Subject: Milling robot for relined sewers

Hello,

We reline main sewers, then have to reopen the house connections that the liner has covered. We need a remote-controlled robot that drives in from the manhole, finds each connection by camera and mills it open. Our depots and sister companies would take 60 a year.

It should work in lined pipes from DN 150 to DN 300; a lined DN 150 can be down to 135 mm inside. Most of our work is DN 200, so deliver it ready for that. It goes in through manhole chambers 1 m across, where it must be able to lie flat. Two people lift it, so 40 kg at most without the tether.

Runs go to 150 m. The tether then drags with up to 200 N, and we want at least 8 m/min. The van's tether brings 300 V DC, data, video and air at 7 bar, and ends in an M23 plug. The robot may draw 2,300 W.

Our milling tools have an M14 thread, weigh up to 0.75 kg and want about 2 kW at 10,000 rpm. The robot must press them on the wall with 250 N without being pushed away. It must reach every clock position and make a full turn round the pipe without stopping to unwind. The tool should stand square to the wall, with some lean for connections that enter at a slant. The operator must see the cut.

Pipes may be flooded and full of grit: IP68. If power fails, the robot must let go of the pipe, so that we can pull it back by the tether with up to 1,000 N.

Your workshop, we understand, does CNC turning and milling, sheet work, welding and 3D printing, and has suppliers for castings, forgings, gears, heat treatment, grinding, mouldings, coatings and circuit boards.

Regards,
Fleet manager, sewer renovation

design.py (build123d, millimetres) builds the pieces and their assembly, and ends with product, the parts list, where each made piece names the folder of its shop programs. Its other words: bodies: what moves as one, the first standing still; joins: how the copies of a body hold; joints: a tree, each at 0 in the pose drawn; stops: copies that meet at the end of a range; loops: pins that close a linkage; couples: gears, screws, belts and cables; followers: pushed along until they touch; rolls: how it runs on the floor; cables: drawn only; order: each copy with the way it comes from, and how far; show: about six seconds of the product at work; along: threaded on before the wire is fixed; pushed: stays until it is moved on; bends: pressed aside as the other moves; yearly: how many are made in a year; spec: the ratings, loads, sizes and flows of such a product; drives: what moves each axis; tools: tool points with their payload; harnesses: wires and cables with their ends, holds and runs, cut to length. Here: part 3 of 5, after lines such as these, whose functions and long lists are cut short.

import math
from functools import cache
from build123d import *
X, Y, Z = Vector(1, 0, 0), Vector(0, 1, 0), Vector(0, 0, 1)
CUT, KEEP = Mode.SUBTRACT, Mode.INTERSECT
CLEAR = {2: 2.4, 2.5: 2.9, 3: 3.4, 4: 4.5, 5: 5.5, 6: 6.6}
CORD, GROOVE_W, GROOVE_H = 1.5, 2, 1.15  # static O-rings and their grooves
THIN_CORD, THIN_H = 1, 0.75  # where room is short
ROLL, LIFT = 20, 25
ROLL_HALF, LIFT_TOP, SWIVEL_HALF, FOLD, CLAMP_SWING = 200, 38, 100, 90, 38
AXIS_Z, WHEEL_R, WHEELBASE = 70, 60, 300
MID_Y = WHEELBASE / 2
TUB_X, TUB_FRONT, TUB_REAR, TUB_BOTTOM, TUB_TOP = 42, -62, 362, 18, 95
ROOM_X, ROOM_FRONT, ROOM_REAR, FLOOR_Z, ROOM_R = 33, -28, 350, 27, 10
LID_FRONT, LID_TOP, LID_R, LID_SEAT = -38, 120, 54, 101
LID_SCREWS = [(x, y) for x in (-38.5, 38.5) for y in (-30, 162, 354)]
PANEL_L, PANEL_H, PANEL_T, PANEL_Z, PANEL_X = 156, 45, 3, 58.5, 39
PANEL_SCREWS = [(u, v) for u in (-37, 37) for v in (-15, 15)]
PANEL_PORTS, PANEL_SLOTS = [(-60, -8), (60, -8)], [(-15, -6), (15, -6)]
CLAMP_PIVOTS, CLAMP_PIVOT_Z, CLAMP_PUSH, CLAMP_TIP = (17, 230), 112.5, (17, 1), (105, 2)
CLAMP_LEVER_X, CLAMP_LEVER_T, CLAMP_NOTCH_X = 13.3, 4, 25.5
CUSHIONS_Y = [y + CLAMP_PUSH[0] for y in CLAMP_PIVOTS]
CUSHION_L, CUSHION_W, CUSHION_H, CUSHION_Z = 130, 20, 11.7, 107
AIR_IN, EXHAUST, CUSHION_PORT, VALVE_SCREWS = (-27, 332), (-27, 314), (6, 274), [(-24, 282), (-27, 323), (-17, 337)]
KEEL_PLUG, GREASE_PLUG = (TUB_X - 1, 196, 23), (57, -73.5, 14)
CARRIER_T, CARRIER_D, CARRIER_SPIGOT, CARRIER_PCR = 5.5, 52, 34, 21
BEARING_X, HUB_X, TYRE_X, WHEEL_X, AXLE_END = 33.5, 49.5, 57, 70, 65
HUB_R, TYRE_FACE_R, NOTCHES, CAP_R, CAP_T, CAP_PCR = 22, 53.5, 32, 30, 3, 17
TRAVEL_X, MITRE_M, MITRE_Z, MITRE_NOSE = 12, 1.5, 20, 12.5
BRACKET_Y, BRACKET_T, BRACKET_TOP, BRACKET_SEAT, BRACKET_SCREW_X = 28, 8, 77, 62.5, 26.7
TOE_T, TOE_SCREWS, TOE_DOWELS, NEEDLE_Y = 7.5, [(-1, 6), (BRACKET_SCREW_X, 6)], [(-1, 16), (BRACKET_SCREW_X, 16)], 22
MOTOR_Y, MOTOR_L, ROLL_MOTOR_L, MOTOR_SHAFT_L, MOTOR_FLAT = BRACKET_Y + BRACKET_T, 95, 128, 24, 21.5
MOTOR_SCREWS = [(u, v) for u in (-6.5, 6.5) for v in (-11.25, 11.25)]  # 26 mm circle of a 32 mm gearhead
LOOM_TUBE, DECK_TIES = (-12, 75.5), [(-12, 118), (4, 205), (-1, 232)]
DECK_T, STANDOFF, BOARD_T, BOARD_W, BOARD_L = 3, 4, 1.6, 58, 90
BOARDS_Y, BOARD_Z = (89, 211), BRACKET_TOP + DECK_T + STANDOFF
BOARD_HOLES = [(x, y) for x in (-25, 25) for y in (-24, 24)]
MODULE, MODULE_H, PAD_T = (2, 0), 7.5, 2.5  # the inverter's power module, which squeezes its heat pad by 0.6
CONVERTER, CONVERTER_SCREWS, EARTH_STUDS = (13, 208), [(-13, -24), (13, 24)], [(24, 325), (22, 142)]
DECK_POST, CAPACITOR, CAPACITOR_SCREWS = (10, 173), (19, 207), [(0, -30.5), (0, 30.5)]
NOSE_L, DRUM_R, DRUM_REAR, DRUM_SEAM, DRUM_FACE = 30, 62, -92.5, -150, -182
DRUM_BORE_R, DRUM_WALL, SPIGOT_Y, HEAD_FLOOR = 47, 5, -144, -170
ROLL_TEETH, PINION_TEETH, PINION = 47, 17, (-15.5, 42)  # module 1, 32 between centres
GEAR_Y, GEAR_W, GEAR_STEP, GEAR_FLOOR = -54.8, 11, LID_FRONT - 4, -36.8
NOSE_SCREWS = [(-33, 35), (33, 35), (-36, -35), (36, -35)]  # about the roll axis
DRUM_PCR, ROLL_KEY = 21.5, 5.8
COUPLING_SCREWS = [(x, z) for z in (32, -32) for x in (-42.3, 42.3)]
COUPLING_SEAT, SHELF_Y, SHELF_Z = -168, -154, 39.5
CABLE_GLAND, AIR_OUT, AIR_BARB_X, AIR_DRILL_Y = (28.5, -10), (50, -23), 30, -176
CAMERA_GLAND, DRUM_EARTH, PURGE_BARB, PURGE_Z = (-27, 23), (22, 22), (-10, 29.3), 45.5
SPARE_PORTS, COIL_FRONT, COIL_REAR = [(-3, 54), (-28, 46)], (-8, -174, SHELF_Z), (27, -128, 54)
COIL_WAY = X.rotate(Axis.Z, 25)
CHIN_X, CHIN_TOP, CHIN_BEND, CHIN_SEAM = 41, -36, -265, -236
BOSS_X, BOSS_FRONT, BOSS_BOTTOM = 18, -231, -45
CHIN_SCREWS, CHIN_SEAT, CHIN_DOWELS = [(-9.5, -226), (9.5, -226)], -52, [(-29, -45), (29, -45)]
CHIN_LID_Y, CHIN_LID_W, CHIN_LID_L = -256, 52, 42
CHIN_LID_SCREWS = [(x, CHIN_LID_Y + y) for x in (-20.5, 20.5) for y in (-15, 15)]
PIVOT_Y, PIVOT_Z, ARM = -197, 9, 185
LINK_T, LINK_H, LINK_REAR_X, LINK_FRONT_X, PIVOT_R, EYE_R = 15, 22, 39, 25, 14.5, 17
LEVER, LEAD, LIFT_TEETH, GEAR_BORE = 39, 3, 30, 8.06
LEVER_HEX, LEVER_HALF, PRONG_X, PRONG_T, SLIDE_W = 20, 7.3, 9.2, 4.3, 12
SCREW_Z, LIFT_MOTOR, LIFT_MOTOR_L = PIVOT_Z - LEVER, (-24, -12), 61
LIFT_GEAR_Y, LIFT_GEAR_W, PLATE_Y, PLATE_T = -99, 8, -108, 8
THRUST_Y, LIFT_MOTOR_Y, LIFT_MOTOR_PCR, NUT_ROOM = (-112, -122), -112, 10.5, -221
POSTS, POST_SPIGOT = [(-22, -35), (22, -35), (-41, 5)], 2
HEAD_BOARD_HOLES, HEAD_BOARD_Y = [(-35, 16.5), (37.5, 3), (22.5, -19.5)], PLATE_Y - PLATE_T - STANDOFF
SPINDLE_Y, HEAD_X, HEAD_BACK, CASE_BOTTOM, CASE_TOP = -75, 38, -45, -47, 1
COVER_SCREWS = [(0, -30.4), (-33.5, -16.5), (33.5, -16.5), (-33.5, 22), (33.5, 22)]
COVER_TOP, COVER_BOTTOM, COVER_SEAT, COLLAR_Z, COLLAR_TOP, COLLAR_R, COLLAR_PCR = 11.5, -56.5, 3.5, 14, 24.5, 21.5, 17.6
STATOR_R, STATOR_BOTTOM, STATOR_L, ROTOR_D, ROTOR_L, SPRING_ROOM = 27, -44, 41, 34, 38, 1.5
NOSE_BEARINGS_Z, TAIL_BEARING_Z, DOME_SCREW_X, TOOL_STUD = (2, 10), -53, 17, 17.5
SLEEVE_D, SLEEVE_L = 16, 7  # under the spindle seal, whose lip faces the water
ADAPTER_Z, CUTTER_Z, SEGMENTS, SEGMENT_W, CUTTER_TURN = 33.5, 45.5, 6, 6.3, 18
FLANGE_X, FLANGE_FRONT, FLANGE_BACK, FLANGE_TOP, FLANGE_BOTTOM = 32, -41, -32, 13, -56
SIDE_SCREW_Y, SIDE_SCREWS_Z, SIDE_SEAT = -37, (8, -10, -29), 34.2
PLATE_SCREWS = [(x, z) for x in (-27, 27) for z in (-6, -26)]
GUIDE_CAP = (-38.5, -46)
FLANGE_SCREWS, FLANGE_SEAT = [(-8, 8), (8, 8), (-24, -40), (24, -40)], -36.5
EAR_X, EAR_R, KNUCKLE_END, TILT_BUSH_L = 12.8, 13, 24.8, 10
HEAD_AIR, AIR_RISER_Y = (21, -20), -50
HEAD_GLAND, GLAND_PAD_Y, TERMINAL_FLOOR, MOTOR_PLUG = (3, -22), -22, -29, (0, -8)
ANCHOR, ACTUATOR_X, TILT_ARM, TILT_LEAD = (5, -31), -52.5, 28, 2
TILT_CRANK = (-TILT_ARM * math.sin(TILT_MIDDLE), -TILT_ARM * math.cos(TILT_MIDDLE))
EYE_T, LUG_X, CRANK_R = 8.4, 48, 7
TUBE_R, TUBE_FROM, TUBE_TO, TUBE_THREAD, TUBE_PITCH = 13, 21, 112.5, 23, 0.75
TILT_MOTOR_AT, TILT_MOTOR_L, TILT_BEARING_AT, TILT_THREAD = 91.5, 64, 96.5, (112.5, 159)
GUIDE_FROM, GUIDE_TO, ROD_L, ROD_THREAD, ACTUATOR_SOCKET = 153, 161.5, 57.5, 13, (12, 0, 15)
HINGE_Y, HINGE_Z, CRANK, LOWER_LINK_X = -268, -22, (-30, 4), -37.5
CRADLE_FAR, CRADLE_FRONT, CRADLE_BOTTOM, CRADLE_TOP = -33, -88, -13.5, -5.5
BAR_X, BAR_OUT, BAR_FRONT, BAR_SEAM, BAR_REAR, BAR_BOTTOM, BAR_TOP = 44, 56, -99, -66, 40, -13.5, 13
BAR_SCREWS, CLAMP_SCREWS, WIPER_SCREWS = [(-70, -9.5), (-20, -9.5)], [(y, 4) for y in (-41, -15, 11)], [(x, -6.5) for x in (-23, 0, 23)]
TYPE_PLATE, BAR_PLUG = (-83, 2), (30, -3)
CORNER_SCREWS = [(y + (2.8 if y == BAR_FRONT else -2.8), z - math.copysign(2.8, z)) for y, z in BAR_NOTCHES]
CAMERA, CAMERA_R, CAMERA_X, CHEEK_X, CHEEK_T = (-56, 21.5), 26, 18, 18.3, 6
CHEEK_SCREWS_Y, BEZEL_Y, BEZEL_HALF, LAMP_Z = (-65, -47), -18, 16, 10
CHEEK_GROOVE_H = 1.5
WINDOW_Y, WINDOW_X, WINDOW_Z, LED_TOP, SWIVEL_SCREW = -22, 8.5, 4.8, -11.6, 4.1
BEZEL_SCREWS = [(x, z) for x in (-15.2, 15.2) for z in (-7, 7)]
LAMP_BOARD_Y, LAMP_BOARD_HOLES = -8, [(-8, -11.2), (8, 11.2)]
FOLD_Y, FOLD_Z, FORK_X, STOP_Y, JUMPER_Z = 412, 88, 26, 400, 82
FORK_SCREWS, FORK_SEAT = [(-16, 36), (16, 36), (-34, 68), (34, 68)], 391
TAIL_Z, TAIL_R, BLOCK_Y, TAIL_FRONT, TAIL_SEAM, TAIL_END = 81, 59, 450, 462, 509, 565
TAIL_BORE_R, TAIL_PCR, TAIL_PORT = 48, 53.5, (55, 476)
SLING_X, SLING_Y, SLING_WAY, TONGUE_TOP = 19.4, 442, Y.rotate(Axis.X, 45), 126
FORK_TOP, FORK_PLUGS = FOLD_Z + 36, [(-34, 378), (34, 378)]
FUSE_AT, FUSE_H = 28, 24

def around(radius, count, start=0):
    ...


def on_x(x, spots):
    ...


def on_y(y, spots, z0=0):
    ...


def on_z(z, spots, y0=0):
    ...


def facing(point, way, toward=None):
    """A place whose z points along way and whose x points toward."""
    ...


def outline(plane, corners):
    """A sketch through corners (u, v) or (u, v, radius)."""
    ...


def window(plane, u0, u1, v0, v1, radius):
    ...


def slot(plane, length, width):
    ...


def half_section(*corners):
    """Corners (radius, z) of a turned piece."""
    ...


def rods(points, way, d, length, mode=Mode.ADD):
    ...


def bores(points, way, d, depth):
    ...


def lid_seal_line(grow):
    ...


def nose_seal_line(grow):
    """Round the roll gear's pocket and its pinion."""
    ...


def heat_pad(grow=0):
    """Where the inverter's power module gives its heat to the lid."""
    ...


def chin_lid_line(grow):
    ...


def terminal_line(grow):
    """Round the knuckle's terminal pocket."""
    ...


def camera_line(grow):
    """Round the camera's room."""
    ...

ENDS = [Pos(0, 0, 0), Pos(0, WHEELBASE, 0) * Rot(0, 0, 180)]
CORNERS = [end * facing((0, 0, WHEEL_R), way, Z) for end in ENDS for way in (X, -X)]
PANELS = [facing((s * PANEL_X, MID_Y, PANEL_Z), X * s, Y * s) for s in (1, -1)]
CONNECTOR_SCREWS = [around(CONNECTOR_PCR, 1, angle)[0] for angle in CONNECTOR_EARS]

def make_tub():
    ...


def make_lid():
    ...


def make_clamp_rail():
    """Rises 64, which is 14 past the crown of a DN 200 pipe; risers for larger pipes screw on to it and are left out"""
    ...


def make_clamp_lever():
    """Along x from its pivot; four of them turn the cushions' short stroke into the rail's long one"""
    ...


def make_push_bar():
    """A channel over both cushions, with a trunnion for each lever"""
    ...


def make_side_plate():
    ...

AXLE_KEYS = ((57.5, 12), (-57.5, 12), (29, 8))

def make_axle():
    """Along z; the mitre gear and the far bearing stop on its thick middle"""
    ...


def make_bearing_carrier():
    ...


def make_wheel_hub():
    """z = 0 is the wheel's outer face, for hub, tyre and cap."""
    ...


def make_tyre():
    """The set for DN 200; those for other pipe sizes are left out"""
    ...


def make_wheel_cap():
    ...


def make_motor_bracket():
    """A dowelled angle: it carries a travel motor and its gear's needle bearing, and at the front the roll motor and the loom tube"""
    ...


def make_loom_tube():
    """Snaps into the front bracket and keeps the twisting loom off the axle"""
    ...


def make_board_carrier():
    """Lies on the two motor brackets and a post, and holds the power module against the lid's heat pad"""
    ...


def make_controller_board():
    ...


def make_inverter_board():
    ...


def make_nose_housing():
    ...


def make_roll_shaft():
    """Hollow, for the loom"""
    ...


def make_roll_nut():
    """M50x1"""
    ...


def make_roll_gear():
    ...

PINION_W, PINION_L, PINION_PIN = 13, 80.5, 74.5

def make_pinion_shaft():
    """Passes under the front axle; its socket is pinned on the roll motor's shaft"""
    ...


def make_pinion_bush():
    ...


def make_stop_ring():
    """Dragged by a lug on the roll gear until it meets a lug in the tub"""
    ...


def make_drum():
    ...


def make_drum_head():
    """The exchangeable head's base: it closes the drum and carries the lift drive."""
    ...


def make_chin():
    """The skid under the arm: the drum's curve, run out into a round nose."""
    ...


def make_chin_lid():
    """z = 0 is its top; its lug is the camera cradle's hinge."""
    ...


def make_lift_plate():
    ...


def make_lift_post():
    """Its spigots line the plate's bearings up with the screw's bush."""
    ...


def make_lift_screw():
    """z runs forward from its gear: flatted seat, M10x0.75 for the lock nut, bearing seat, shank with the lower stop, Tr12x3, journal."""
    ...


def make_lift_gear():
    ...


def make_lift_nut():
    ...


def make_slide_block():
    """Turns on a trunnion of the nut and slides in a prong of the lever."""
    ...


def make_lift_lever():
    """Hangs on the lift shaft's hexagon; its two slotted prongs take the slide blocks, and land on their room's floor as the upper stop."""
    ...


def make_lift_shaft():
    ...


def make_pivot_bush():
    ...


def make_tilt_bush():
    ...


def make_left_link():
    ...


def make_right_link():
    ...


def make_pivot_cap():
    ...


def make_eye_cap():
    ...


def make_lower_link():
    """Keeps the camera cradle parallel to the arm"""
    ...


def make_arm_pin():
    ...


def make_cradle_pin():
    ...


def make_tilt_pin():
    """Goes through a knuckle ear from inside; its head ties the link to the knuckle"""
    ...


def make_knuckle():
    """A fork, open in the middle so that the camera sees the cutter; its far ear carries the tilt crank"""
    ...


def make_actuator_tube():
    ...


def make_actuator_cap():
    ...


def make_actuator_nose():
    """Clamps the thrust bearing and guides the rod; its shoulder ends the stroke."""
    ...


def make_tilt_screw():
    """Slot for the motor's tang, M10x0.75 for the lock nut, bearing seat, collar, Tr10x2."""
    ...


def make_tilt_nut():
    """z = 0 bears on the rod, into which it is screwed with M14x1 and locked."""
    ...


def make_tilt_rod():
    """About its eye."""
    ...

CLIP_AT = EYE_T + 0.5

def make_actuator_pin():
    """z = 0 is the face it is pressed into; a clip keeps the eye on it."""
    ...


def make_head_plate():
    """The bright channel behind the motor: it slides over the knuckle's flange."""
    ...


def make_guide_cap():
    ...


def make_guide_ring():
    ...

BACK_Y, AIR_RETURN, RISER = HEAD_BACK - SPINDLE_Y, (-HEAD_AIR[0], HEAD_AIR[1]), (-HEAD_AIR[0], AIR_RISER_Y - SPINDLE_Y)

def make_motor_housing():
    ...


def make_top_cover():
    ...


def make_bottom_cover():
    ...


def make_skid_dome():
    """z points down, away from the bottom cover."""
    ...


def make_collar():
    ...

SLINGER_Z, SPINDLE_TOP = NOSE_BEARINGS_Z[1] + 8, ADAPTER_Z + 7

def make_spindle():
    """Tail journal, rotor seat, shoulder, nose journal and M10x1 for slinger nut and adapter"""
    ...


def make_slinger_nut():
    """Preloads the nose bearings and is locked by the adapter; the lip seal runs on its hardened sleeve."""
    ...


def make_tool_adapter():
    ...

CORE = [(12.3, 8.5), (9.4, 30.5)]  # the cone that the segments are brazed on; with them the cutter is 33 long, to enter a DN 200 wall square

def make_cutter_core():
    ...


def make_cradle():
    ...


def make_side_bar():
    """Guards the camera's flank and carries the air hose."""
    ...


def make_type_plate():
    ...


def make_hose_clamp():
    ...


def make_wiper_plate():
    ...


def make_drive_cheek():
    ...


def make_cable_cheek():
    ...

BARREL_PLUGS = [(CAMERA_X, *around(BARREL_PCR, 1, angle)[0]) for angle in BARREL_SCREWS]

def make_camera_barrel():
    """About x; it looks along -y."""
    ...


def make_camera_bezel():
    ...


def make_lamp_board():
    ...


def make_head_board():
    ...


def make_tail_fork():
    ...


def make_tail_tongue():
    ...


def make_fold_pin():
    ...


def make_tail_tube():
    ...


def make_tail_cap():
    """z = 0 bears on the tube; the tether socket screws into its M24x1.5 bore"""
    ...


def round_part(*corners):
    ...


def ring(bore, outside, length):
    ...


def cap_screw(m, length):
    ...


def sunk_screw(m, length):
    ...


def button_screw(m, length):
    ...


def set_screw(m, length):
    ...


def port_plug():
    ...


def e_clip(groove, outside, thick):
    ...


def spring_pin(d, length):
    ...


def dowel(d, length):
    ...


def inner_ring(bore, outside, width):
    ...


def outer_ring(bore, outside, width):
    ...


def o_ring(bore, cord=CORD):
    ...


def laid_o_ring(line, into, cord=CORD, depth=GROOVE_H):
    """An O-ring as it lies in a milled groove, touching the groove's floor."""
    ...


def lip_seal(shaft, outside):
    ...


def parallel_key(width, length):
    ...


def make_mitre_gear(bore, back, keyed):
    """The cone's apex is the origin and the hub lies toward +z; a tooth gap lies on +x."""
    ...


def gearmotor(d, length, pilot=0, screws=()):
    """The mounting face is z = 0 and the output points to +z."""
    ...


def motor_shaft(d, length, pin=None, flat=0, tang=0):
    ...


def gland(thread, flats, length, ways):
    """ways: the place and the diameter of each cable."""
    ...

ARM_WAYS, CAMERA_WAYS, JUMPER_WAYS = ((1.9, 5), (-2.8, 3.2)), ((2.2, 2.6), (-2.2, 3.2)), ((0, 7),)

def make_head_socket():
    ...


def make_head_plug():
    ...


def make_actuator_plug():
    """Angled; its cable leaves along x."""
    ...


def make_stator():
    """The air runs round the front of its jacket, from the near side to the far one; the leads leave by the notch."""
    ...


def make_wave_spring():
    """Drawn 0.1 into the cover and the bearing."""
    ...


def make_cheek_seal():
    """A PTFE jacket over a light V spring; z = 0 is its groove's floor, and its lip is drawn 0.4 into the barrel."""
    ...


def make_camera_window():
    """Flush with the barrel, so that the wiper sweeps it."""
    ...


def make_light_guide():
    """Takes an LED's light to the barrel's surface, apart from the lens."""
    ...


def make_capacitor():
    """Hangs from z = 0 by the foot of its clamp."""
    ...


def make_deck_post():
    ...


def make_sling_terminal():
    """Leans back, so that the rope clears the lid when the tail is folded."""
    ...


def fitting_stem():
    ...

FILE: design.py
@cache
def straight_fitting():
    with BuildPart() as part:
        fitting_stem()
        rods([(0, 0, 2.5)], Z, 9, 5.5)
        bores([(0, 0, 8)], -Z, 2.5, 12)
    return part.part


def exhaust_valve():
    with BuildPart() as part:
        fitting_stem()
        revolve(half_section((0, 2.5), (3.8, 2.5), (3.8, 7.5, 2), (0, 7.5)))
        bores([(0, 0, 7.5)], -Z, 2.5, 12)
    return part.part


ELBOW_RISE, ELBOW_REACH = 6.5, 8


@cache
def elbow_fitting():
    """Its mouth points along x."""
    with BuildPart() as part:
        fitting_stem()
        rods([(0, 0, 2.5)], Z, 7, ELBOW_RISE - 2.5)
        rods([(-4, 0, ELBOW_RISE)], X, 8.6, ELBOW_REACH + 4)
        bores([(0, 0, ELBOW_RISE)], -Z, 2.5, 12)
        bores([(-2, 0, ELBOW_RISE)], X, 3, 12)
    return part.part


@cache
def release_ring(tube):
    return round_part((tube / 2, 0), (3.6, 0), (3.6, 1), (4.5, 1), (4.5, 3, 0.6), (tube / 2, 3))


@cache
def barb():
    return round_part((0.8, -3), (2.5, -3), (2.5, 0.2), (3.4, 0.2), (3.4, 3), (1.6, 3), (1.6, 6), (0.8, 6))


def make_cushion_base():
    """Two pads, the tube between them and the inlet stem, which is bonded into the lid."""
    link, gap = [(0, CUSHIONS_Y[0], CUSHION_Z + 2.1)], CUSHIONS_Y[1] - CUSHIONS_Y[0]
    with BuildPart() as part:
        rods(link, Y, 3.8, gap)
        for y in CUSHIONS_Y:
            extrude(slot(Plane((0, y, CUSHION_Z), Y, Z), CUSHION_L, CUSHION_W), CUSHION_H - 0.2)
            extrude(slot(Plane((0, y, CUSHION_Z + 0.8), Y, Z), CUSHION_L - 2, CUSHION_W - 2), CUSHION_H, mode=CUT)
        bores(link, Y, 2, gap)
        rods(on_z(CUSHION_Z, [CUSHION_PORT]), -Z, 7, CUSHION_Z - VALVE_Z + 3)
        bores(on_z(CUSHION_Z + 1, [CUSHION_PORT]), -Z, 3, CUSHION_Z - VALVE_Z + 2.5)
        bores(on_z(VALVE_Z, [CUSHION_PORT]), Y, 2.5, 4)
    return part.part


def make_cushion_top():
    with BuildPart() as part:
        extrude(slot(Plane((0, 2.1, 0.9), Y, Z), CUSHION_L - 7, CUSHION_W - 2.2), CUSHION_H - 0.9)
    return part.part


VALVE_FRONT, VALVE_SIDE, VALVE_Z = 273, -7, 91


def make_valve():
    with BuildPart() as valve:
        extrude(window(Plane.XY.offset(TUB_TOP), -32, VALVE_SIDE, VALVE_FRONT, 342, 3), -15)
        bores(on_z(TUB_TOP, VALVE_SCREWS), -Z, CLEAR[3], 15)
        bores(on_z(TUB_TOP, [AIR_IN, EXHAUST]), -Z, 3, 5)
    return valve.part


def make_converter():
    with BuildPart() as brick:
        extrude(window(Plane.XY, -18.4, 18.4, -29, 29, 2), 12)
        bores(on_z(0, CONVERTER_SCREWS), Z, CLEAR[3], 12)
    return brick.part


def make_fuse_holder():
    with BuildPart() as holder:
        extrude(window(Plane.XY, -21, 21, -6, 6, 2), FUSE_H)
        extrude(window(Plane.XY, -5, 5, 0, 14, 2), 2)
        bores([(0, 10, 0)], Z, CLEAR[3], 2)
    return holder.part


def make_segment():
    """Its diamond grit is drawn smooth"""
    (r0, z0), (r1, z1) = CORE
    with BuildPart() as segment:
        extrude(half_section((r0 - 2, z0), (20.3, z0), (r1 + 7, z1 + 2.5), (r1 - 0.6, z1 + 2.5), (r1 - 0.6, z1), (r1 - 1.2, z1)), SEGMENT_W / 2, both=True)
        revolve(half_section((0, z0), *CORE, (0, z1)), mode=CUT)
    return segment.part


def make_wiper():
    """Its lip is drawn 0.5 into the barrel."""
    y = CRADLE_FRONT
    with BuildPart() as wiper:
        extrude(outline(Plane.YZ, [(y, -12), (y, 0), (y + 12.6, 4.4), (y + 12.2, 5.4), (y - 1, 4), (y - 1, -12)]), 29, both=True)
        bores(on_y(y, WIPER_SCREWS), -Y, CLEAR[3], 1)
    return wiper.part


def make_coiled_hose():
    """Takes purge air back over the head's coupling to the roll gap; neither end opens into the hull"""
    coil = Pos(27, -173, 55) * Rot(12, 20, 0)
    start = Vector(COIL_FRONT) + Z * ELBOW_RISE + COIL_WAY * (ELBOW_REACH + 3)
    end = Vector(COIL_REAR) + Z * ELBOW_RISE - Y * (ELBOW_REACH + 3)
    turns = [(coil * Pos(*around(15, 1, 45 - 45 * k)[0], -7 + 0.56 * k)).position for k in range(-1, 30)]
    with BuildPart() as hose:
        with BuildLine():
            Spline(start, *turns, end - Y * 12 - X * 5 + Z * 2, end, tangents=(COIL_WAY, Y), tangent_scalars=(1, 1))
        with BuildSketch(Plane(start, z_dir=COIL_WAY)):
            Circle(2)
        sweep()
        rods([start], -COIL_WAY, 4, 3)
        rods([end], Y, 4, 3)
    return hose.part



DRUM = Pos(0, 0, AXIS_Z) * Rot(0, ROLL, 0)
LINKS = DRUM * Pos(0, PIVOT_Y, PIVOT_Z) * Rot(-LIFT, 0, 0)
FORK = LINKS * Rot(LIFT_TOP / 2, 0, 0)
HEAD = LINKS * Pos(0, -ARM, 0) * Rot(LIFT, 0, 0)
MOTOR = HEAD * Pos(0, SPINDLE_Y, 0)
CRADLE = DRUM * Pos(0, HINGE_Y, HINGE_Z) * Rot(-LIFT, 0, 0)
EYE = CRADLE * Pos(0, *CAMERA)
BARREL = EYE * Rot(15, 0, 0)
AXIS, TAIL, WORLD = Pos(0, 0, AXIS_Z), Pos(0, 0, TAIL_Z), Pos(0, 0, 0)
NUT_Y = PIVOT_Y - LEVER * math.tan(math.radians(LIFT - LIFT_TOP / 2))
SIDES = (X, -X)
AXLES = [end * facing((0, 0, WHEEL_R), X) for end in ENDS]
MITRES = [end * facing((TRAVEL_X, 0, WHEEL_R), Y) * Rot(0, 0, 180 / MITRE_Z) for end in ENDS]
TRAVEL_MOTORS = [end * facing((TRAVEL_X, MOTOR_Y, WHEEL_R), -Y) for end in ENDS]
ROLL_MOTOR = facing((PINION[0], MOTOR_Y, PINION[1]), -Y)
LIFT_DRIVE = DRUM * facing((LIFT_MOTOR[0], LIFT_MOTOR_Y, LIFT_MOTOR[1]), Y)


def meshed(driver, driver_teeth, centre, count):
    """The place of a gear at centre, turned so that its teeth fall between the driver's."""
    offset = (driver.inverse() * Pos(centre)).position
    line = math.degrees(math.atan2(offset.Y, offset.X))
    return driver * Pos(offset) * Rot(0, 0, line + 180 + (line * driver_teeth - 180) / count)


def crank_pin(tilt):
    return (HEAD * Rot(tilt, 0, 0) * Pos(ACTUATOR_X, *TILT_CRANK)).position


def placed(frame, points, way):
    return [frame * facing(p, way) for p in points]


ROLL_GEAR = DRUM * facing((0, GEAR_Y, 0), Y, -Z)
ROLL_PINION = meshed(ROLL_GEAR, ROLL_TEETH, (PINION[0], GEAR_Y + 0.3, PINION[1]), PINION_TEETH)
ROLL_PINION = max((ROLL_PINION * Rot(0, 0, k * 360 / PINION_TEETH) for k in range(PINION_TEETH)), key=lambda p: p.x_axis.direction.Z)
SCREW = DRUM * facing((0, LIFT_GEAR_Y, SCREW_Z), -Y)
LIFT_PINION = meshed(SCREW, LIFT_TEETH, (DRUM * Pos(LIFT_MOTOR[0], LIFT_GEAR_Y, LIFT_MOTOR[1])).position, LIFT_TEETH)
CRANKS = [(frame * Pos(LOWER_LINK_X, *CRANK)).position for frame in (LINKS, CRADLE)]
ANCHOR_PIN = (LINKS * Pos(ACTUATOR_X, *ANCHOR)).position
ACTUATOR, ROD = (facing(p, (crank_pin(0) - ANCHOR_PIN).normalized(), DRUM.x_axis.direction) for p in (ANCHOR_PIN, crank_pin(0)))
ACTUATOR_PINS = [eye * facing((-LUG_X - ACTUATOR_X, 0, 0), -X) for eye in (ACTUATOR, ROD)]
ACTUATOR_PORT = ACTUATOR * facing(ACTUATOR_SOCKET, X, Z)
STRAIGHTS = [*placed(DRUM, on_y(DRUM_FACE, [AIR_OUT]), -Y), *placed(DRUM, on_y(SHELF_Y, SPARE_PORTS), -Y), Pos(*AIR_IN, CUSHION_Z)]
ELBOWS = [DRUM * facing(COIL_FRONT, Z, COIL_WAY), DRUM * facing(COIL_REAR, Z, -Y), HEAD * facing((HEAD_AIR[0], FLANGE_BACK, HEAD_AIR[1]), Y, X.rotate(Axis.Y, 15)), TAIL * facing((*TAIL_PORT, 0), X, Z)]
MOUTHS = [*(p * Pos(0, 0, 8) for p in STRAIGHTS), *(p * facing((ELBOW_REACH, 0, ELBOW_RISE), X) for p in ELBOWS)]
BARBS = [DRUM * facing((AIR_BARB_X, HEAD_FLOOR, AIR_OUT[1]), Y), TAIL * facing((TAIL_BORE_R, TAIL_PORT[1], 0), -X), *placed(DRUM, on_y(HEAD_FLOOR, [PURGE_BARB]), Y)]
ARM_GLANDS = [DRUM * facing((CABLE_GLAND[0], DRUM_FACE, CABLE_GLAND[1]), -Y), HEAD * facing((HEAD_GLAND[0], GLAND_PAD_Y, HEAD_GLAND[1]), Y)]
DRUM_GLAND = DRUM * facing((CAMERA_GLAND[0], DRUM_FACE, CAMERA_GLAND[1]), -Y)
EARTH = DRUM * facing((DRUM_EARTH[0], HEAD_FLOOR, DRUM_EARTH[1]), Y)
AIR_SEALS = [*placed(HEAD, on_y(FLANGE_FRONT, [HEAD_AIR]), Y), *placed(HEAD, on_y(HEAD_BACK, [HEAD_AIR, AIR_RETURN]), -Y), MOTOR * facing((*RISER, CASE_TOP), -Z),
             *placed(WORLD, on_z(TUB_TOP, [AIR_IN, EXHAUST]), Z)]
SUNK, THIN_SUNK = GROOVE_H - CORD / 2, THIN_H - THIN_CORD / 2  # how far an O-ring's middle lies under the face
HEAD_SOCKET, HEAD_PLUG = DRUM * facing((0, DRUM_REAR - DRUM_WALL, 0), -Y), DRUM * facing((0, PLATE_Y, 0), Y)
MOTOR_SOCKET = HEAD * facing((MOTOR_PLUG[0], FLANGE_FRONT, MOTOR_PLUG[1]), Y)
PIVOT_BUSHES = [DRUM * facing(Vector(0, PIVOT_Y, PIVOT_Z) + s * BOSS_X, -s) for s in SIDES]
TILT_BUSHES = [HEAD * facing(s * KNUCKLE_END, -s) for s in SIDES]
TAIL_CAP = TAIL * facing((0, TAIL_END - 7, 0), Y)
FUSE = TAIL_CAP * facing((0, FUSE_AT, 0), -Z)
CUTTER = MOTOR * Pos(0, 0, CUTTER_Z) * Rot(0, 0, CUTTER_TURN)


def up(z):
    return Pos(0, 0, z)


if __name__ == "__main__":
    axle, carrier, hub, tyre, wheel_cap = make_axle(), make_bearing_carrier(), make_wheel_hub(), make_tyre(), make_wheel_cap()
    side_plate, bracket, clamp_lever, cushion_top, lift_gear, post = make_side_plate(), make_motor_bracket(), make_clamp_lever(), make_cushion_top(), make_lift_gear(), make_lift_post()
    axle_mitre, motor_mitre, segment = make_mitre_gear(12, BEARING_X - TRAVEL_X, True), make_mitre_gear(8.03, MOTOR_Y - MOTOR_SHAFT_L + MOTOR_FLAT, False), make_segment()
    travel_motor, travel_shaft = gearmotor(32, MOTOR_L, 16, MOTOR_SCREWS), motor_shaft(8, MOTOR_SHAFT_L, flat=MOTOR_FLAT)

    slide_block, tilt_pin, actuator_pin, cheek_seal, light_guide = make_slide_block(), make_tilt_pin(), make_actuator_pin(), make_cheek_seal(), make_light_guide()
    pivot_bush, tilt_bush, pivot_cap, eye_cap, fold_pin = make_pivot_bush(), make_tilt_bush(), make_pivot_cap(), make_eye_cap(), make_fold_pin()
    assembly = Compound(children=[
        WORLD * make_tub(),  # Tub-1
        WORLD * make_lid(),  # Lid-1
        WORLD * laid_o_ring(lid_seal_line(0), Z),  # Lid seal-1
        *[p * cap_screw(4, 12) for p in placed(WORLD, on_z(LID_SEAT, LID_SCREWS), Z)],  # Lid screw
        WORLD * make_clamp_rail(),  # Clamp rail-1
        WORLD * make_cushion_base(),  # Cushion base-1
        *[Pos(0, y, CUSHION_Z) * cushion_top for y in CUSHIONS_Y],  # Cushion top
        WORLD * make_push_bar(),  # Push bar-1
        *[facing((x, y, CLAMP_PIVOT_Z), X) * clamp_lever for y in CLAMP_PIVOTS for x in (CLAMP_LEVER_X, -CLAMP_LEVER_X - CLAMP_LEVER_T)],  # Clamp lever
        *[facing(Vector(0, y, CLAMP_PIVOT_Z) + s * CLAMP_LEVER_X, s) * dowel(6, 12) for y in CLAMP_PIVOTS for s in SIDES],  # Clamp pivot pin
        *[facing((-17.5, y + CLAMP_TIP[0], CLAMP_PIVOT_Z + CLAMP_TIP[1]), X) * dowel(6, 35) for y in CLAMP_PIVOTS],  # Rail pin
        WORLD * extrude(heat_pad(), -PAD_T),  # Heat pad-1
        WORLD * make_valve(),  # Clamp valve-1
        *[p * cap_screw(3, 20) for p in placed(WORLD, on_z(TUB_TOP - 15, VALVE_SCREWS), -Z)],  # Valve screw
        Pos(*EXHAUST, CUSHION_Z) * exhaust_valve(),  # Exhaust valve-1
        facing(KEEL_PLUG, X) * set_screw(3, 4),  # Keel plug-1
        *[p * side_plate for p in PANELS],  # Side plate
        *[p * Pos(*spot, PANEL_T) * sunk_screw(3, 6) for p in PANELS for spot in PANEL_SCREWS],  # Side plate screw
        *[p * Pos(*PANEL_PORTS[0]) * port_plug() for p in PANELS],  # Fill plug
        *[p * Pos(*PANEL_PORTS[1]) * port_plug() for p in PANELS],  # Relief valve

        *[p * axle for p in AXLES],  # Axle
        *[p * facing((3.8, 0, z), X, Z) * parallel_key(4, length) for p in AXLES for z, length in AXLE_KEYS[:2]],  # Wheel key
        *[p * facing((3.8, 0, z), X, Z) * parallel_key(4, length) for p in AXLES for z, length in AXLE_KEYS[2:]],  # Mitre key
        *[p * up(TRAVEL_X) * axle_mitre for p in AXLES],  # Axle mitre gear
        *[p * motor_mitre for p in MITRES],  # Motor mitre gear
        *[p * up(NEEDLE_Y) * ring(12, 16.02, 10) for p in MITRES],  # Needle bearing
        *[p * travel_motor for p in TRAVEL_MOTORS],  # Travel motor
        *[p * facing((0, 0, MOTOR_Y), -Z, Y) * travel_shaft for p in MITRES],  # Travel motor shaft
        *[p * bracket for p in ENDS],  # Motor bracket
        *[p * Pos(s * BRACKET_SCREW_X, BRACKET_Y + BRACKET_T / 2, BRACKET_SEAT) * cap_screw(4, 40) for p in ENDS for s in (-1, 1)],  # Bracket screw
        *[p * Pos(*spot, FLOOR_Z + TOE_T) * cap_screw(4, 12) for p in ENDS for spot in TOE_SCREWS],  # Toe screw
        *[p * Pos(*spot, FLOOR_Z - 5) * dowel(4, 10) for p in ENDS for spot in TOE_DOWELS],  # Bracket dowel
        *[p * Pos(*spot, BRACKET_T) * cap_screw(3, 12) for p in (*TRAVEL_MOTORS, ROLL_MOTOR) for spot in MOTOR_SCREWS],  # Motor screw
        *[p * up(TUB_X) * carrier for p in CORNERS],  # Bearing carrier
        *[p * up(TUB_X - 4) * o_ring(31.5) for p in CORNERS],  # Carrier seal
        *[p * Pos(*spot, TUB_X + CARRIER_T) * sunk_screw(3, 10) for p in CORNERS for spot in around(CARRIER_PCR, 3)],  # Carrier screw
        *[p * up(BEARING_X) * outer_ring(12, 28, 8) for p in CORNERS],  # Axle bearing outer
        *[p * up(BEARING_X) * inner_ring(12, 28, 8) for p in CORNERS],  # Axle bearing inner
        *[p * up(TUB_X + 0.5) * lip_seal(12, 24) for p in CORNERS],  # Axle seal
        *[p * up(HUB_X - 1.9) * ring(42, 50, 1.9) for p in CORNERS],  # Dirt ring
        *[p * flip * up(WHEEL_X) * hub for p in AXLES for flip in (WORLD, Rot(180, 0, 0))],  # Wheel hub
        *[p * flip * up(WHEEL_X) * tyre for p in AXLES for flip in (WORLD, Rot(180, 0, 0))],  # Tyre
        *[p * flip * up(WHEEL_X) * wheel_cap for p in AXLES for flip in (WORLD, Rot(180, 0, 0))],  # Wheel cap
        *[p * flip * Pos(*spot, WHEEL_X + CAP_T) * sunk_screw(4, 10) for p in AXLES for flip in (WORLD, Rot(180, 0, 0)) for spot in around(CAP_PCR, 3)],  # Wheel cap screw
        *[p * flip * up(AXLE_END + 2.4) * ring(5.3, 9, 0.6) for p in AXLES for flip in (WORLD, Rot(180, 0, 0))],  # Wheel lock washer
        *[p * flip * up(AXLE_END + 3) * cap_screw(5, 10) for p in AXLES for flip in (WORLD, Rot(180, 0, 0))],  # Wheel screw

        Pos(*CONVERTER, FLOOR_Z) * make_converter(),  # Converter-1
        *[Pos(*CONVERTER, FLOOR_Z + 12) * Pos(*spot) * cap_screw(3, 16) for spot in CONVERTER_SCREWS],  # Converter screw
        *[Pos(*spot, FLOOR_Z) * ring(4.3, 8, 0.5) for spot in EARTH_STUDS],  # Earth lock washer
        *[Pos(*spot, FLOOR_Z + 0.5) * cap_screw(4, 5) for spot in EARTH_STUDS],  # Earth stud
        EARTH * ring(3.2, 6, 0.4),  # Small lock washer-1
        EARTH * up(0.4) * cap_screw(3, 4),  # Earth screw-1
        Pos(0, MID_Y, BRACKET_TOP) * make_board_carrier(),  # Board carrier-1
        *[p * Pos(TRAVEL_X, BRACKET_Y + BRACKET_T / 2, BRACKET_TOP + DECK_T) * button_screw(3, 8) for p in ENDS],  # Board carrier screw
        Pos(*DECK_POST, FLOOR_Z) * make_deck_post(),  # Deck post-1
        Pos(*DECK_POST, BRACKET_TOP + DECK_T) * sunk_screw(3, 8),  # Deck post screw-1
        Pos(*CAPACITOR, BRACKET_TOP) * make_capacitor(),  # Link capacitor-1
        *[Pos(*CAPACITOR) * facing(p, -Z) * cap_screw(3, 5) for p in on_z(BRACKET_TOP - 2, CAPACITOR_SCREWS)],  # Capacitor screw
        Pos(0, BOARDS_Y[0], BOARD_Z) * make_controller_board(),  # Controller board-1
        Pos(0, BOARDS_Y[1], BOARD_Z) * make_inverter_board(),  # Inverter board-1
        *[Pos(x, centre + y, BOARD_Z + BOARD_T) * button_screw(3, 8) for centre in BOARDS_Y for x, y in BOARD_HOLES],  # Board screw
        facing((LOOM_TUBE[0], MOTOR_Y, LOOM_TUBE[1]), -Y) * make_loom_tube(),  # Loom tube-1

        ROLL_MOTOR * gearmotor(32, ROLL_MOTOR_L, 16, MOTOR_SCREWS),  # Roll motor-1
        ROLL_PINION * facing((0, 0, MOTOR_Y - GEAR_Y - 0.3), -Z) * motor_shaft(8, MOTOR_SHAFT_L, MOTOR_Y - GEAR_Y - 0.3 - PINION_PIN),  # Roll motor shaft-1
        ROLL_PINION * make_pinion_shaft(),  # Pinion shaft-1
        ROLL_PINION * facing((-6, 0, PINION_PIN), X) * spring_pin(3, 12),  # Pinion pin-1
        facing((PINION[0], GEAR_FLOOR, PINION[1]), Y) * make_pinion_bush(),  # Pinion bush-1
        AXIS * make_nose_housing(),  # Nose housing-1
        WORLD * laid_o_ring(nose_seal_line(0), Y),  # Nose seal-1
        *[p * cap_screw(5, 25) for p in placed(AXIS, on_y(TUB_FRONT - 17, NOSE_SCREWS), -Y)],  # Nose screw
        AXIS * facing(GREASE_PLUG, X) * button_screw(4, 6),  # Grease plug-1
        *[AXIS * facing((0, y, 0), Y) * outer_ring(55, 72, 9) for y in (-87, -69)],  # Roll bearing outer
        *[AXIS * facing((0, y, 0), Y) * inner_ring(55, 72, 9) for y in (-87, -69)],  # Roll bearing inner
        AXIS * facing((0, TUB_FRONT - NOSE_L + 5, 0), -Y) * lip_seal(60, 75),  # Roll seal-1
        DRUM * make_roll_shaft(),  # Roll shaft-1
        DRUM * facing((0, -60, 0), Y) * make_roll_nut(),  # Roll nut-1
        ROLL_GEAR * make_roll_gear(),  # Roll gear-1
        ROLL_GEAR * facing((-12.8, 0, ROLL_KEY), -X, Z) * parallel_key(4, 10),  # Roll key-1
        AXIS * facing((0, GEAR_Y + GEAR_W + 0.2, 0), Y, -Z) * make_stop_ring(),  # Stop ring-1
        DRUM * make_drum(),  # Drum-1
        DRUM * facing((0, DRUM_REAR + SUNK, 0), Y) * o_ring(52.5),  # Drum seal-1
        *[p * sunk_screw(5, 12) for p in placed(DRUM, on_y(DRUM_REAR - DRUM_WALL, around(DRUM_PCR, 6)), -Y)],  # Drum screw
        HEAD_SOCKET * make_head_socket(),  # Head socket-1
        HEAD_PLUG * make_head_plug(),  # Head plug-1
        *[p * button_screw(3, 6) for y, side in ((DRUM_REAR - DRUM_WALL - 2, -Y), (PLATE_Y + 2, Y)) for p in placed(DRUM, on_y(y, CONNECTOR_SCREWS), side)],  # Connector screw

        DRUM * make_drum_head(),  # Drum head-1
        DRUM * facing((0, DRUM_SEAM + 3, 0), Y) * o_ring(91.5),  # Coupling seal-1
        *[p * cap_screw(6, 25) for p in placed(DRUM, on_y(COUPLING_SEAT, COUPLING_SCREWS), -Y)],  # Coupling screw
        DRUM * make_chin(),  # Chin-1
        *[p * dowel(6, 16) for p in placed(DRUM, on_y(DRUM_FACE - 8, CHIN_DOWELS), Y)],  # Chin dowel
        *[p * cap_screw(5, 16) for p in placed(DRUM, on_z(CHIN_SEAT, CHIN_SCREWS), -Z)],  # Chin screw
        DRUM * Pos(0, CHIN_LID_Y, CHIN_TOP) * make_chin_lid(),  # Chin lid-1
        DRUM * laid_o_ring(chin_lid_line(0.575), -Z),  # Chin seal-1
        *[p * sunk_screw(3, 8) for p in placed(DRUM, on_z(CHIN_TOP, CHIN_LID_SCREWS), Z)],  # Chin lid screw
        DRUM * make_lift_plate(),  # Lift plate-1
        *[p * post for p in placed(DRUM, on_y(SPIGOT_Y, POSTS), Y)],  # Lift post
        *[p * cap_screw(4, 45) for p in placed(DRUM, on_y(PLATE_Y - 1.5, POSTS), Y)],  # Post screw
        LIFT_DRIVE * gearmotor(28, LIFT_MOTOR_L, 12, around(LIFT_MOTOR_PCR, 4)),  # Lift motor-1
        LIFT_PINION * facing((0, 0, LIFT_GEAR_Y - LIFT_MOTOR_Y), -Z) * motor_shaft(8, LIFT_GEAR_Y - LIFT_MOTOR_Y, flat=LIFT_GEAR_W),  # Lift motor shaft-1
        *[LIFT_DRIVE * Pos(*spot, PLATE_Y - LIFT_MOTOR_Y) * sunk_screw(3, 8) for spot in around(LIFT_MOTOR_PCR, 4)],  # Lift motor screw
        *[p * lift_gear for p in (SCREW, LIFT_PINION)],  # Lift gear
        SCREW * make_lift_screw(),  # Lift screw-1
        SCREW * up(LIFT_GEAR_W + 0.5) * ring(10, 15, 4.5),  # Lock nut-1
        *[DRUM * facing((0, y, SCREW_Z), -Y) * outer_ring(10, 26, 8) for y in THRUST_Y],  # Thrust bearing outer
        *[DRUM * facing((0, y, SCREW_Z), -Y) * inner_ring(10, 26, 8) for y in THRUST_Y],  # Thrust bearing inner
        DRUM * facing((0, NUT_ROOM, SCREW_Z), -Y) * ring(8.02, 10, 6),  # Screw bush-1
        DRUM * facing((0, NUT_Y, SCREW_Z), -Y) * make_lift_nut(),  # Lift nut-1
        FORK * make_lift_lever(),  # Lift lever-1
        *[DRUM * Pos(0, NUT_Y, SCREW_Z) * Rot(LIFT_TOP / 2 - LIFT, 0, 0) * facing(s * PRONG_X, s) * slide_block for s in SIDES],  # Slide block
        FORK * facing((0, 0, 0), X, -Z) * make_lift_shaft(),  # Lift shaft-1
        *[p * pivot_bush for p in PIVOT_BUSHES],  # Pivot bush
        *[p * up(2.5) * o_ring(17.5) for p in PIVOT_BUSHES],  # Pivot seal
        DRUM * facing((0, HEAD_BOARD_Y, 0), -Y) * make_head_board(),  # Head board-1
        *[p * ring(3.2, 6, STANDOFF) for p in placed(DRUM, on_y(HEAD_BOARD_Y, HEAD_BOARD_HOLES), Y)],  # Board spacer
        *[p * button_screw(3, 12) for p in placed(DRUM, on_y(HEAD_BOARD_Y - BOARD_T, HEAD_BOARD_HOLES), -Y)],  # Head board screw
        *[p * gland(14, 15, 9, ARM_WAYS) for p in ARM_GLANDS],  # Arm gland
        ARM_GLANDS[0] * up(9) * round_part((4.8, 0), (8, 0), (8, 6, 1.5), (5.6, 6)),  # Gland cap-1
        DRUM_GLAND * gland(12, 13, 8, CAMERA_WAYS),  # Camera gland-1
        *[p * straight_fitting() for p in STRAIGHTS[:3]],  # Straight fitting
        *[p * elbow_fitting() for p in ELBOWS[:3]],  # Elbow fitting
        *[p * release_ring(4) for p in MOUTHS[:3]],  # Straight release ring
        *[p * release_ring(4) for p in MOUTHS[4:7]],  # Elbow release ring
        STRAIGHTS[3] * straight_fitting(),  # Lid fitting-1
        MOUTHS[3] * release_ring(6),  # Lid release ring-1
        ELBOWS[3] * elbow_fitting(),  # Tail fitting-1
        MOUTHS[7] * release_ring(6),  # Tail release ring-1
        *[p * barb() for p in BARBS[:2]],  # Hose barb
        BARBS[2] * barb(),  # Purge barb-1
        DRUM * facing((56.2, AIR_DRILL_Y, AIR_OUT[1]), X) * set_screw(5, 3),  # Air way plug-1
        DRUM * make_coiled_hose(),  # Coiled hose-1

        LINKS * make_left_link(),  # Left link-1
        LINKS * make_right_link(),  # Right link-1
        *[LINKS * facing(s * (LINK_REAR_X + LINK_T), s) * pivot_cap for s in SIDES],  # Pivot cap
        *[LINKS * facing(s * (LINK_REAR_X + LINK_T + 3.5), s) * sunk_screw(5, 12) for s in SIDES],  # Pivot screw
        *[HEAD * facing(s * (LINK_FRONT_X + LINK_T - 4), s) * eye_cap for s in SIDES],  # Eye cap
        *[HEAD * facing(s * (LINK_FRONT_X + LINK_T + 0.3), s) * sunk_screw(5, 12) for s in SIDES],  # Eye screw
        facing(CRANKS[0], DRUM.x_axis.direction, CRANKS[1] - CRANKS[0]) * make_lower_link(),  # Lower link-1
        LINKS * facing((-LINK_REAR_X, *CRANK), X) * make_arm_pin(),  # Arm pin-1
        CRADLE * facing((CRADLE_FAR, *CRANK), -X) * make_cradle_pin(),  # Cradle pin-1

        *[HEAD * facing((0, 0, 0), s) * tilt_pin for s in SIDES],  # Tilt pin
        HEAD * make_knuckle(),  # Knuckle-1
        *[p * tilt_bush for p in TILT_BUSHES],  # Tilt bush
        *[p * up(2.5) * o_ring(13.5) for p in TILT_BUSHES],  # Tilt seal
        ACTUATOR * make_actuator_tube(),  # Actuator tube-1
        ACTUATOR * make_actuator_cap(),  # Actuator cap-1
        ACTUATOR * make_actuator_nose(),  # Actuator nose-1
        *[ACTUATOR * up(z) * o_ring(21.5, THIN_CORD) for z in (TUBE_FROM + 1.2, TUBE_TO - 1.2)],  # Tube seal
        ACTUATOR * up(GUIDE_TO - 3) * o_ring(15.5),  # Rod seal-1
        ACTUATOR * up(TILT_MOTOR_AT) * gearmotor(21.96, TILT_MOTOR_L),  # Tilt motor-1
        ACTUATOR * up(TILT_MOTOR_AT) * motor_shaft(6, 5.3, tang=5),  # Tilt motor shaft-1
        ACTUATOR * make_tilt_screw(),  # Tilt screw-1
        ACTUATOR * up(TILT_BEARING_AT - 4.5) * ring(10, 15, 4.5),  # Lock nut-2
        ACTUATOR * up(TILT_BEARING_AT) * outer_ring(10, 22, 10),  # Tilt bearing outer-1
        ACTUATOR * up(TILT_BEARING_AT) * inner_ring(10, 22, 10),  # Tilt bearing inner-1
        ROD * up(-ROD_L) * make_tilt_nut(),  # Tilt nut-1
        ROD * make_tilt_rod(),  # Tilt rod-1
        *[p * facing((-4, 0, 0), X) * ring(8.04, 10.02, 8) for p in (ACTUATOR, ROD)],  # Eye bush
        *[p * actuator_pin for p in ACTUATOR_PINS],  # Actuator pin
        *[p * up(CLIP_AT + 0.05) * e_clip(6, 12, 0.7) for p in ACTUATOR_PINS],  # Actuator clip
        ACTUATOR_PORT * round_part((0, -4), (4, -4), (4, 0), (5, 0), (5, 3), (4, 3), (4, 7.5), (0, 7.5)),  # Actuator socket-1
        ACTUATOR_PORT * up(3) * make_actuator_plug(),  # Actuator plug-1
        HEAD * laid_o_ring(terminal_line(GROOVE_W - CORD / 2), Y),  # Terminal seal-1
        *[p * up(THIN_SUNK) * o_ring(5, THIN_CORD) for p in AIR_SEALS],  # Air seal
        MOTOR_SOCKET * up(HEAD_BACK - FLANGE_FRONT - THIN_SUNK) * o_ring(9, THIN_CORD),  # Lead seal-1
        MOTOR_SOCKET * round_part((0, -4), (4.01, -4), (4.01, 0), (5.5, 0), (5.5, 0.8), (0, 0.8)),  # Motor socket-1
        MOTOR_SOCKET * up(0.8) * ring(0, 10, 6),  # Motor plug-1
        HEAD * make_head_plate(),  # Head plate-1
        *[HEAD * facing(Vector(0, SIDE_SCREW_Y, z) + s * SIDE_SEAT, s) * cap_screw(4, 8) for s in SIDES for z in SIDE_SCREWS_Z],  # Side screw
        *[p * sunk_screw(4, 10) for p in placed(HEAD, on_y(FLANGE_FRONT, PLATE_SCREWS), Y)],  # Head plate screw
        *[p * cap_screw(4, 8) for p in placed(HEAD, on_y(FLANGE_SEAT, FLANGE_SCREWS), Y)],  # Flange screw
        HEAD * facing((HEAD_X, *GUIDE_CAP), X) * make_guide_cap(),  # Guide cap-1
        HEAD * facing((HEAD_X + 4.5, *GUIDE_CAP), X) * make_guide_ring(),  # Guide ring-1
        HEAD * facing((HEAD_X + 17, *GUIDE_CAP), X) * sunk_screw(4, 22),  # Guide cap screw-1

        MOTOR * make_motor_housing(),  # Motor housing-1
        MOTOR * make_top_cover(),  # Top cover-1
        MOTOR * make_bottom_cover(),  # Bottom cover-1
        MOTOR * up(CASE_TOP - 2.8) * o_ring(51.5),  # Top cover seal-1
        MOTOR * up(CASE_BOTTOM + SUNK) * o_ring(50),  # Bottom cover seal-1
        MOTOR * up(COVER_BOTTOM - SUNK) * o_ring(42.5),  # Dome seal-1
        MOTOR * up(COLLAR_Z - THIN_SUNK) * o_ring(28.5, THIN_CORD),  # Collar seal-1
        *[p * cap_screw(4, 10) for p in placed(MOTOR, on_z(CASE_TOP + COVER_SEAT, COVER_SCREWS), Z)],  # Top cover screw
        *[p * cap_screw(4, 10) for p in placed(MOTOR, on_z(CASE_BOTTOM - COVER_SEAT, COVER_SCREWS), -Z)],  # Bottom cover screw
        MOTOR * facing((0, 0, COVER_BOTTOM), -Z) * make_skid_dome(),  # Skid dome-1
        *[MOTOR * Pos(s * DOME_SCREW_X, 0, CASE_BOTTOM + 2) * sunk_screw(3, 16) for s in (-1, 1)],  # Dome screw
        MOTOR * up(COLLAR_Z) * make_collar(),  # Collar-1
        *[p * sunk_screw(3, 16) for p in placed(MOTOR, on_z(COLLAR_TOP, around(COLLAR_PCR, 4, 45)), Z)],  # Collar screw
        MOTOR * make_stator(),  # Cutter stator-1
        MOTOR * up(-5 - ROTOR_L) * ring(14, ROTOR_D, ROTOR_L),  # Cutter rotor-1
        MOTOR * make_spindle(),  # Spindle-1
        *[MOTOR * up(z) * outer_ring(12, 28, 8) for z in NOSE_BEARINGS_Z],  # Nose bearing outer
        *[MOTOR * up(z) * inner_ring(12, 28, 8) for z in NOSE_BEARINGS_Z],  # Nose bearing inner
        MOTOR * up(TAIL_BEARING_Z) * outer_ring(8, 22, 7),  # Tail bearing outer-1
        MOTOR * up(TAIL_BEARING_Z) * inner_ring(8, 22, 7),  # Tail bearing inner-1
        MOTOR * up(TAIL_BEARING_Z - SPRING_ROOM) * make_wave_spring(),  # Wave spring-1
        MOTOR * facing((0, 0, COLLAR_TOP), -Z) * lip_seal(SLEEVE_D, 24),  # Spindle seal-1
        MOTOR * up(SLINGER_Z) * Rot(0, 0, CUTTER_TURN) * make_slinger_nut(),  # Slinger nut-1
        MOTOR * up(ADAPTER_Z - THIN_SUNK) * o_ring(10.5, THIN_CORD),  # Slinger seal-1
        MOTOR * up(ADAPTER_Z) * make_tool_adapter(),  # Tool adapter-1
        CUTTER * make_cutter_core(),  # Cutter core-1
        *[CUTTER * Rot(0, 0, k * 360 / SEGMENTS) * segment for k in range(SEGMENTS)],  # Diamond segment

        CRADLE * make_cradle(),  # Cradle-1
        CRADLE * facing((-18, 0, 0), X) * dowel(6, 36),  # Hinge pin-1
        CRADLE * make_side_bar(),  # Side bar-1
        *[p * cap_screw(3, 12) for p in placed(CRADLE, on_x(BAR_OUT - 6, BAR_SCREWS), X)],  # Bar screw
        CRADLE * facing((BAR_OUT, *BAR_PLUG), X) * sunk_screw(4, 8),  # Bar plug-1
        *[p * cap_screw(2, 5) for p in placed(CRADLE, on_x(BAR_OUT - 5, CORNER_SCREWS), X)],  # Corner screw
        CRADLE * facing((BAR_OUT - 0.5, *TYPE_PLATE), X) * make_type_plate(),  # Type plate-1
        CRADLE * facing((BAR_OUT, 0, 0), X) * make_hose_clamp(),  # Hose clamp-1
        *[p * button_screw(3, 8) for p in placed(CRADLE, on_x(BAR_OUT + 1, CLAMP_SCREWS), X)],  # Hose clamp screw
        CRADLE * make_wiper(),  # Wiper-1
        CRADLE * facing((0, CRADLE_FRONT - 1, 0), -Y) * make_wiper_plate(),  # Wiper plate-1
        *[p * button_screw(3, 8) for p in placed(CRADLE, on_y(CRADLE_FRONT - 2, WIPER_SCREWS), -Y)],  # Wiper screw

        EYE * facing((CHEEK_X, 0, 0), X) * make_drive_cheek(),  # Drive cheek-1
        EYE * facing((-CHEEK_X, 0, 0), -X, -Y) * make_cable_cheek(),  # Cable cheek-1
        *[CRADLE * facing(Vector(0, y, CRADLE_BOTTOM) + s * (CHEEK_X + CHEEK_T / 2), -Z) * sunk_screw(3, 14) for s in SIDES for y in CHEEK_SCREWS_Y],  # Cheek screw
        BARREL * make_camera_barrel(),  # Camera barrel-1
        *[p * sunk_screw(2, 5) for p in placed(BARREL, BARREL_PLUGS, X)],  # Barrel screw
        *[EYE * facing(s * (CHEEK_X + CHEEK_GROOVE_H), -s) * cheek_seal for s in SIDES],  # Cheek seal
        BARREL * laid_o_ring(camera_line(0.7), Y, THIN_CORD, THIN_H),  # Bezel seal-1
        BARREL * make_camera_bezel(),  # Camera bezel-1
        *[p * cap_screw(2, 8) for p in placed(BARREL, on_y(BEZEL_Y - 4, BEZEL_SCREWS), -Y)],  # Bezel screw
        BARREL * make_camera_window(),  # Camera window-1
        *[BARREL * Rot(0, turn, 0) * light_guide for turn in (0, 180)],  # Light guide
        BARREL * facing((0, LAMP_BOARD_Y, 0), -Y) * make_lamp_board(),  # Lamp board-1
        *[p * cap_screw(2, 5) for p in placed(BARREL, on_y(LAMP_BOARD_Y - 1, LAMP_BOARD_HOLES), -Y)],  # Lamp board screw
        BARREL * facing((0, LAMP_BOARD_Y - 1, 0), -Y) * round_part((0, 0), (4.5, 0), (4.5, 4), (3.5, 4), (3.5, 13.5), (0, 13.5)),  # Camera module-1
        BARREL * facing((CAMERA_X + 2.5, 0, 0), X) * gearmotor(11.96, 24.5),  # Swivel motor-1
        EYE * facing((CAMERA_X + 2.5, 0, 0), X, Z) * motor_shaft(3, 2.8, flat=2.5),  # Swivel motor shaft-1
        EYE * Pos(CHEEK_X + SWIVEL_SCREW, 0, 6.125) * set_screw(2, 5),  # Swivel set screw-1
        BARREL * facing((-CAMERA_X - 2.5, 0, 0), X) * ring(0, 11.96, 7.5),  # Slip ring rotor-1
        EYE * facing((-CAMERA_X - 2.6, 0, 0), -X) * ring(0, 11.96, 3.6),  # Slip ring stator-1

        WORLD * make_tail_fork(),  # Tail fork-1
        *[p * cap_screw(5, 35) for p in placed(WORLD, on_y(FORK_SEAT, FORK_SCREWS), Y)],  # Fork screw
        *[p * sunk_screw(6, 8) for p in placed(WORLD, on_z(FORK_TOP, FORK_PLUGS), Z)],  # Fork plug
        *[facing(Vector(0, FOLD_Y, FOLD_Z) + s * TUB_X, s) * fold_pin for s in SIDES],  # Fold pin
        *[facing(Vector(0, FOLD_Y, FOLD_Z) + s * 13.5, s) * ring(12.02, 14, 12) for s in SIDES],  # Fold bush
        *[facing(Vector(0, FOLD_Y, FOLD_Z) + s * 11.57, s, -Z) * e_clip(9, 18.5, 1.1) for s in SIDES],  # Fold clip
        WORLD * make_tail_tongue(),  # Tail tongue-1
        *[p * cap_screw(5, 16) for p in placed(TAIL, on_y(BLOCK_Y + 5, around(TAIL_PCR, 4, 45)), -Y)],  # Tongue screw
        *[Pos(s * SLING_X, SLING_Y, TONGUE_TOP) * make_sling_terminal() for s in (-1, 1)],  # Sling terminal
        TAIL * make_tail_tube(),  # Tail tube-1
        TAIL_CAP * make_tail_cap(),  # Tail cap-1
        TAIL_CAP * up(-3) * o_ring(93.5),  # Tail seal-1
        TAIL_CAP * up(-1.5) * o_ring(113.5, 3.5),  # Bumper ring-1
        *[TAIL_CAP * Pos(*spot, 7) * sunk_screw(4, 14) for spot in around(TAIL_PCR - 1, 6)],  # Tail screw
        TAIL_CAP * up(7) * round_part((0, -12), (12, -12), (12, 0), (16, 0), (16, 4), (11.5, 4), (11.5, 16), (9.5, 16), (9.5, 6), (0, 6)),  # Tether socket-1
        FUSE * make_fuse_holder(),  # Fuse holder-1
        FUSE * Pos(0, 10, 2) * cap_screw(3, 5),  # Fuse holder screw-1
        *[facing((0, y, JUMPER_Z), way) * gland(12, 15, 8, JUMPER_WAYS) for y, way in ((TUB_REAR, Y), (TAIL_FRONT, -Y))],  # Jumper gland
    ])


# ---- The product

STAINLESS, ALU, HARD_ALU, STEEL, BRONZE = "stainless steel 304", "aluminium 6061-T6", "aluminium 7075-T6", "alloy steel 42CrMo4", "phosphor bronze"
SHAFTING = "stainless steel 420"
BRIGHT, BLACK, BLUE = "stainless steel", "#1d1e21 anodised aluminium", "#2a6fd0 plastic"


def made(material, finish, *names):
    return {name: {"folder": name.lower().replace(" ", "_"), "material": material, "finish": finish} for name in names}


def bought(what, material, finish, grams, **more):
    return {"bought": what, "material": material, "finish": finish, "grams": grams, **more}


def standard(what, *names):
    return {name: {"bought": what, "material": STAINLESS, "finish": BRIGHT} for name in names}
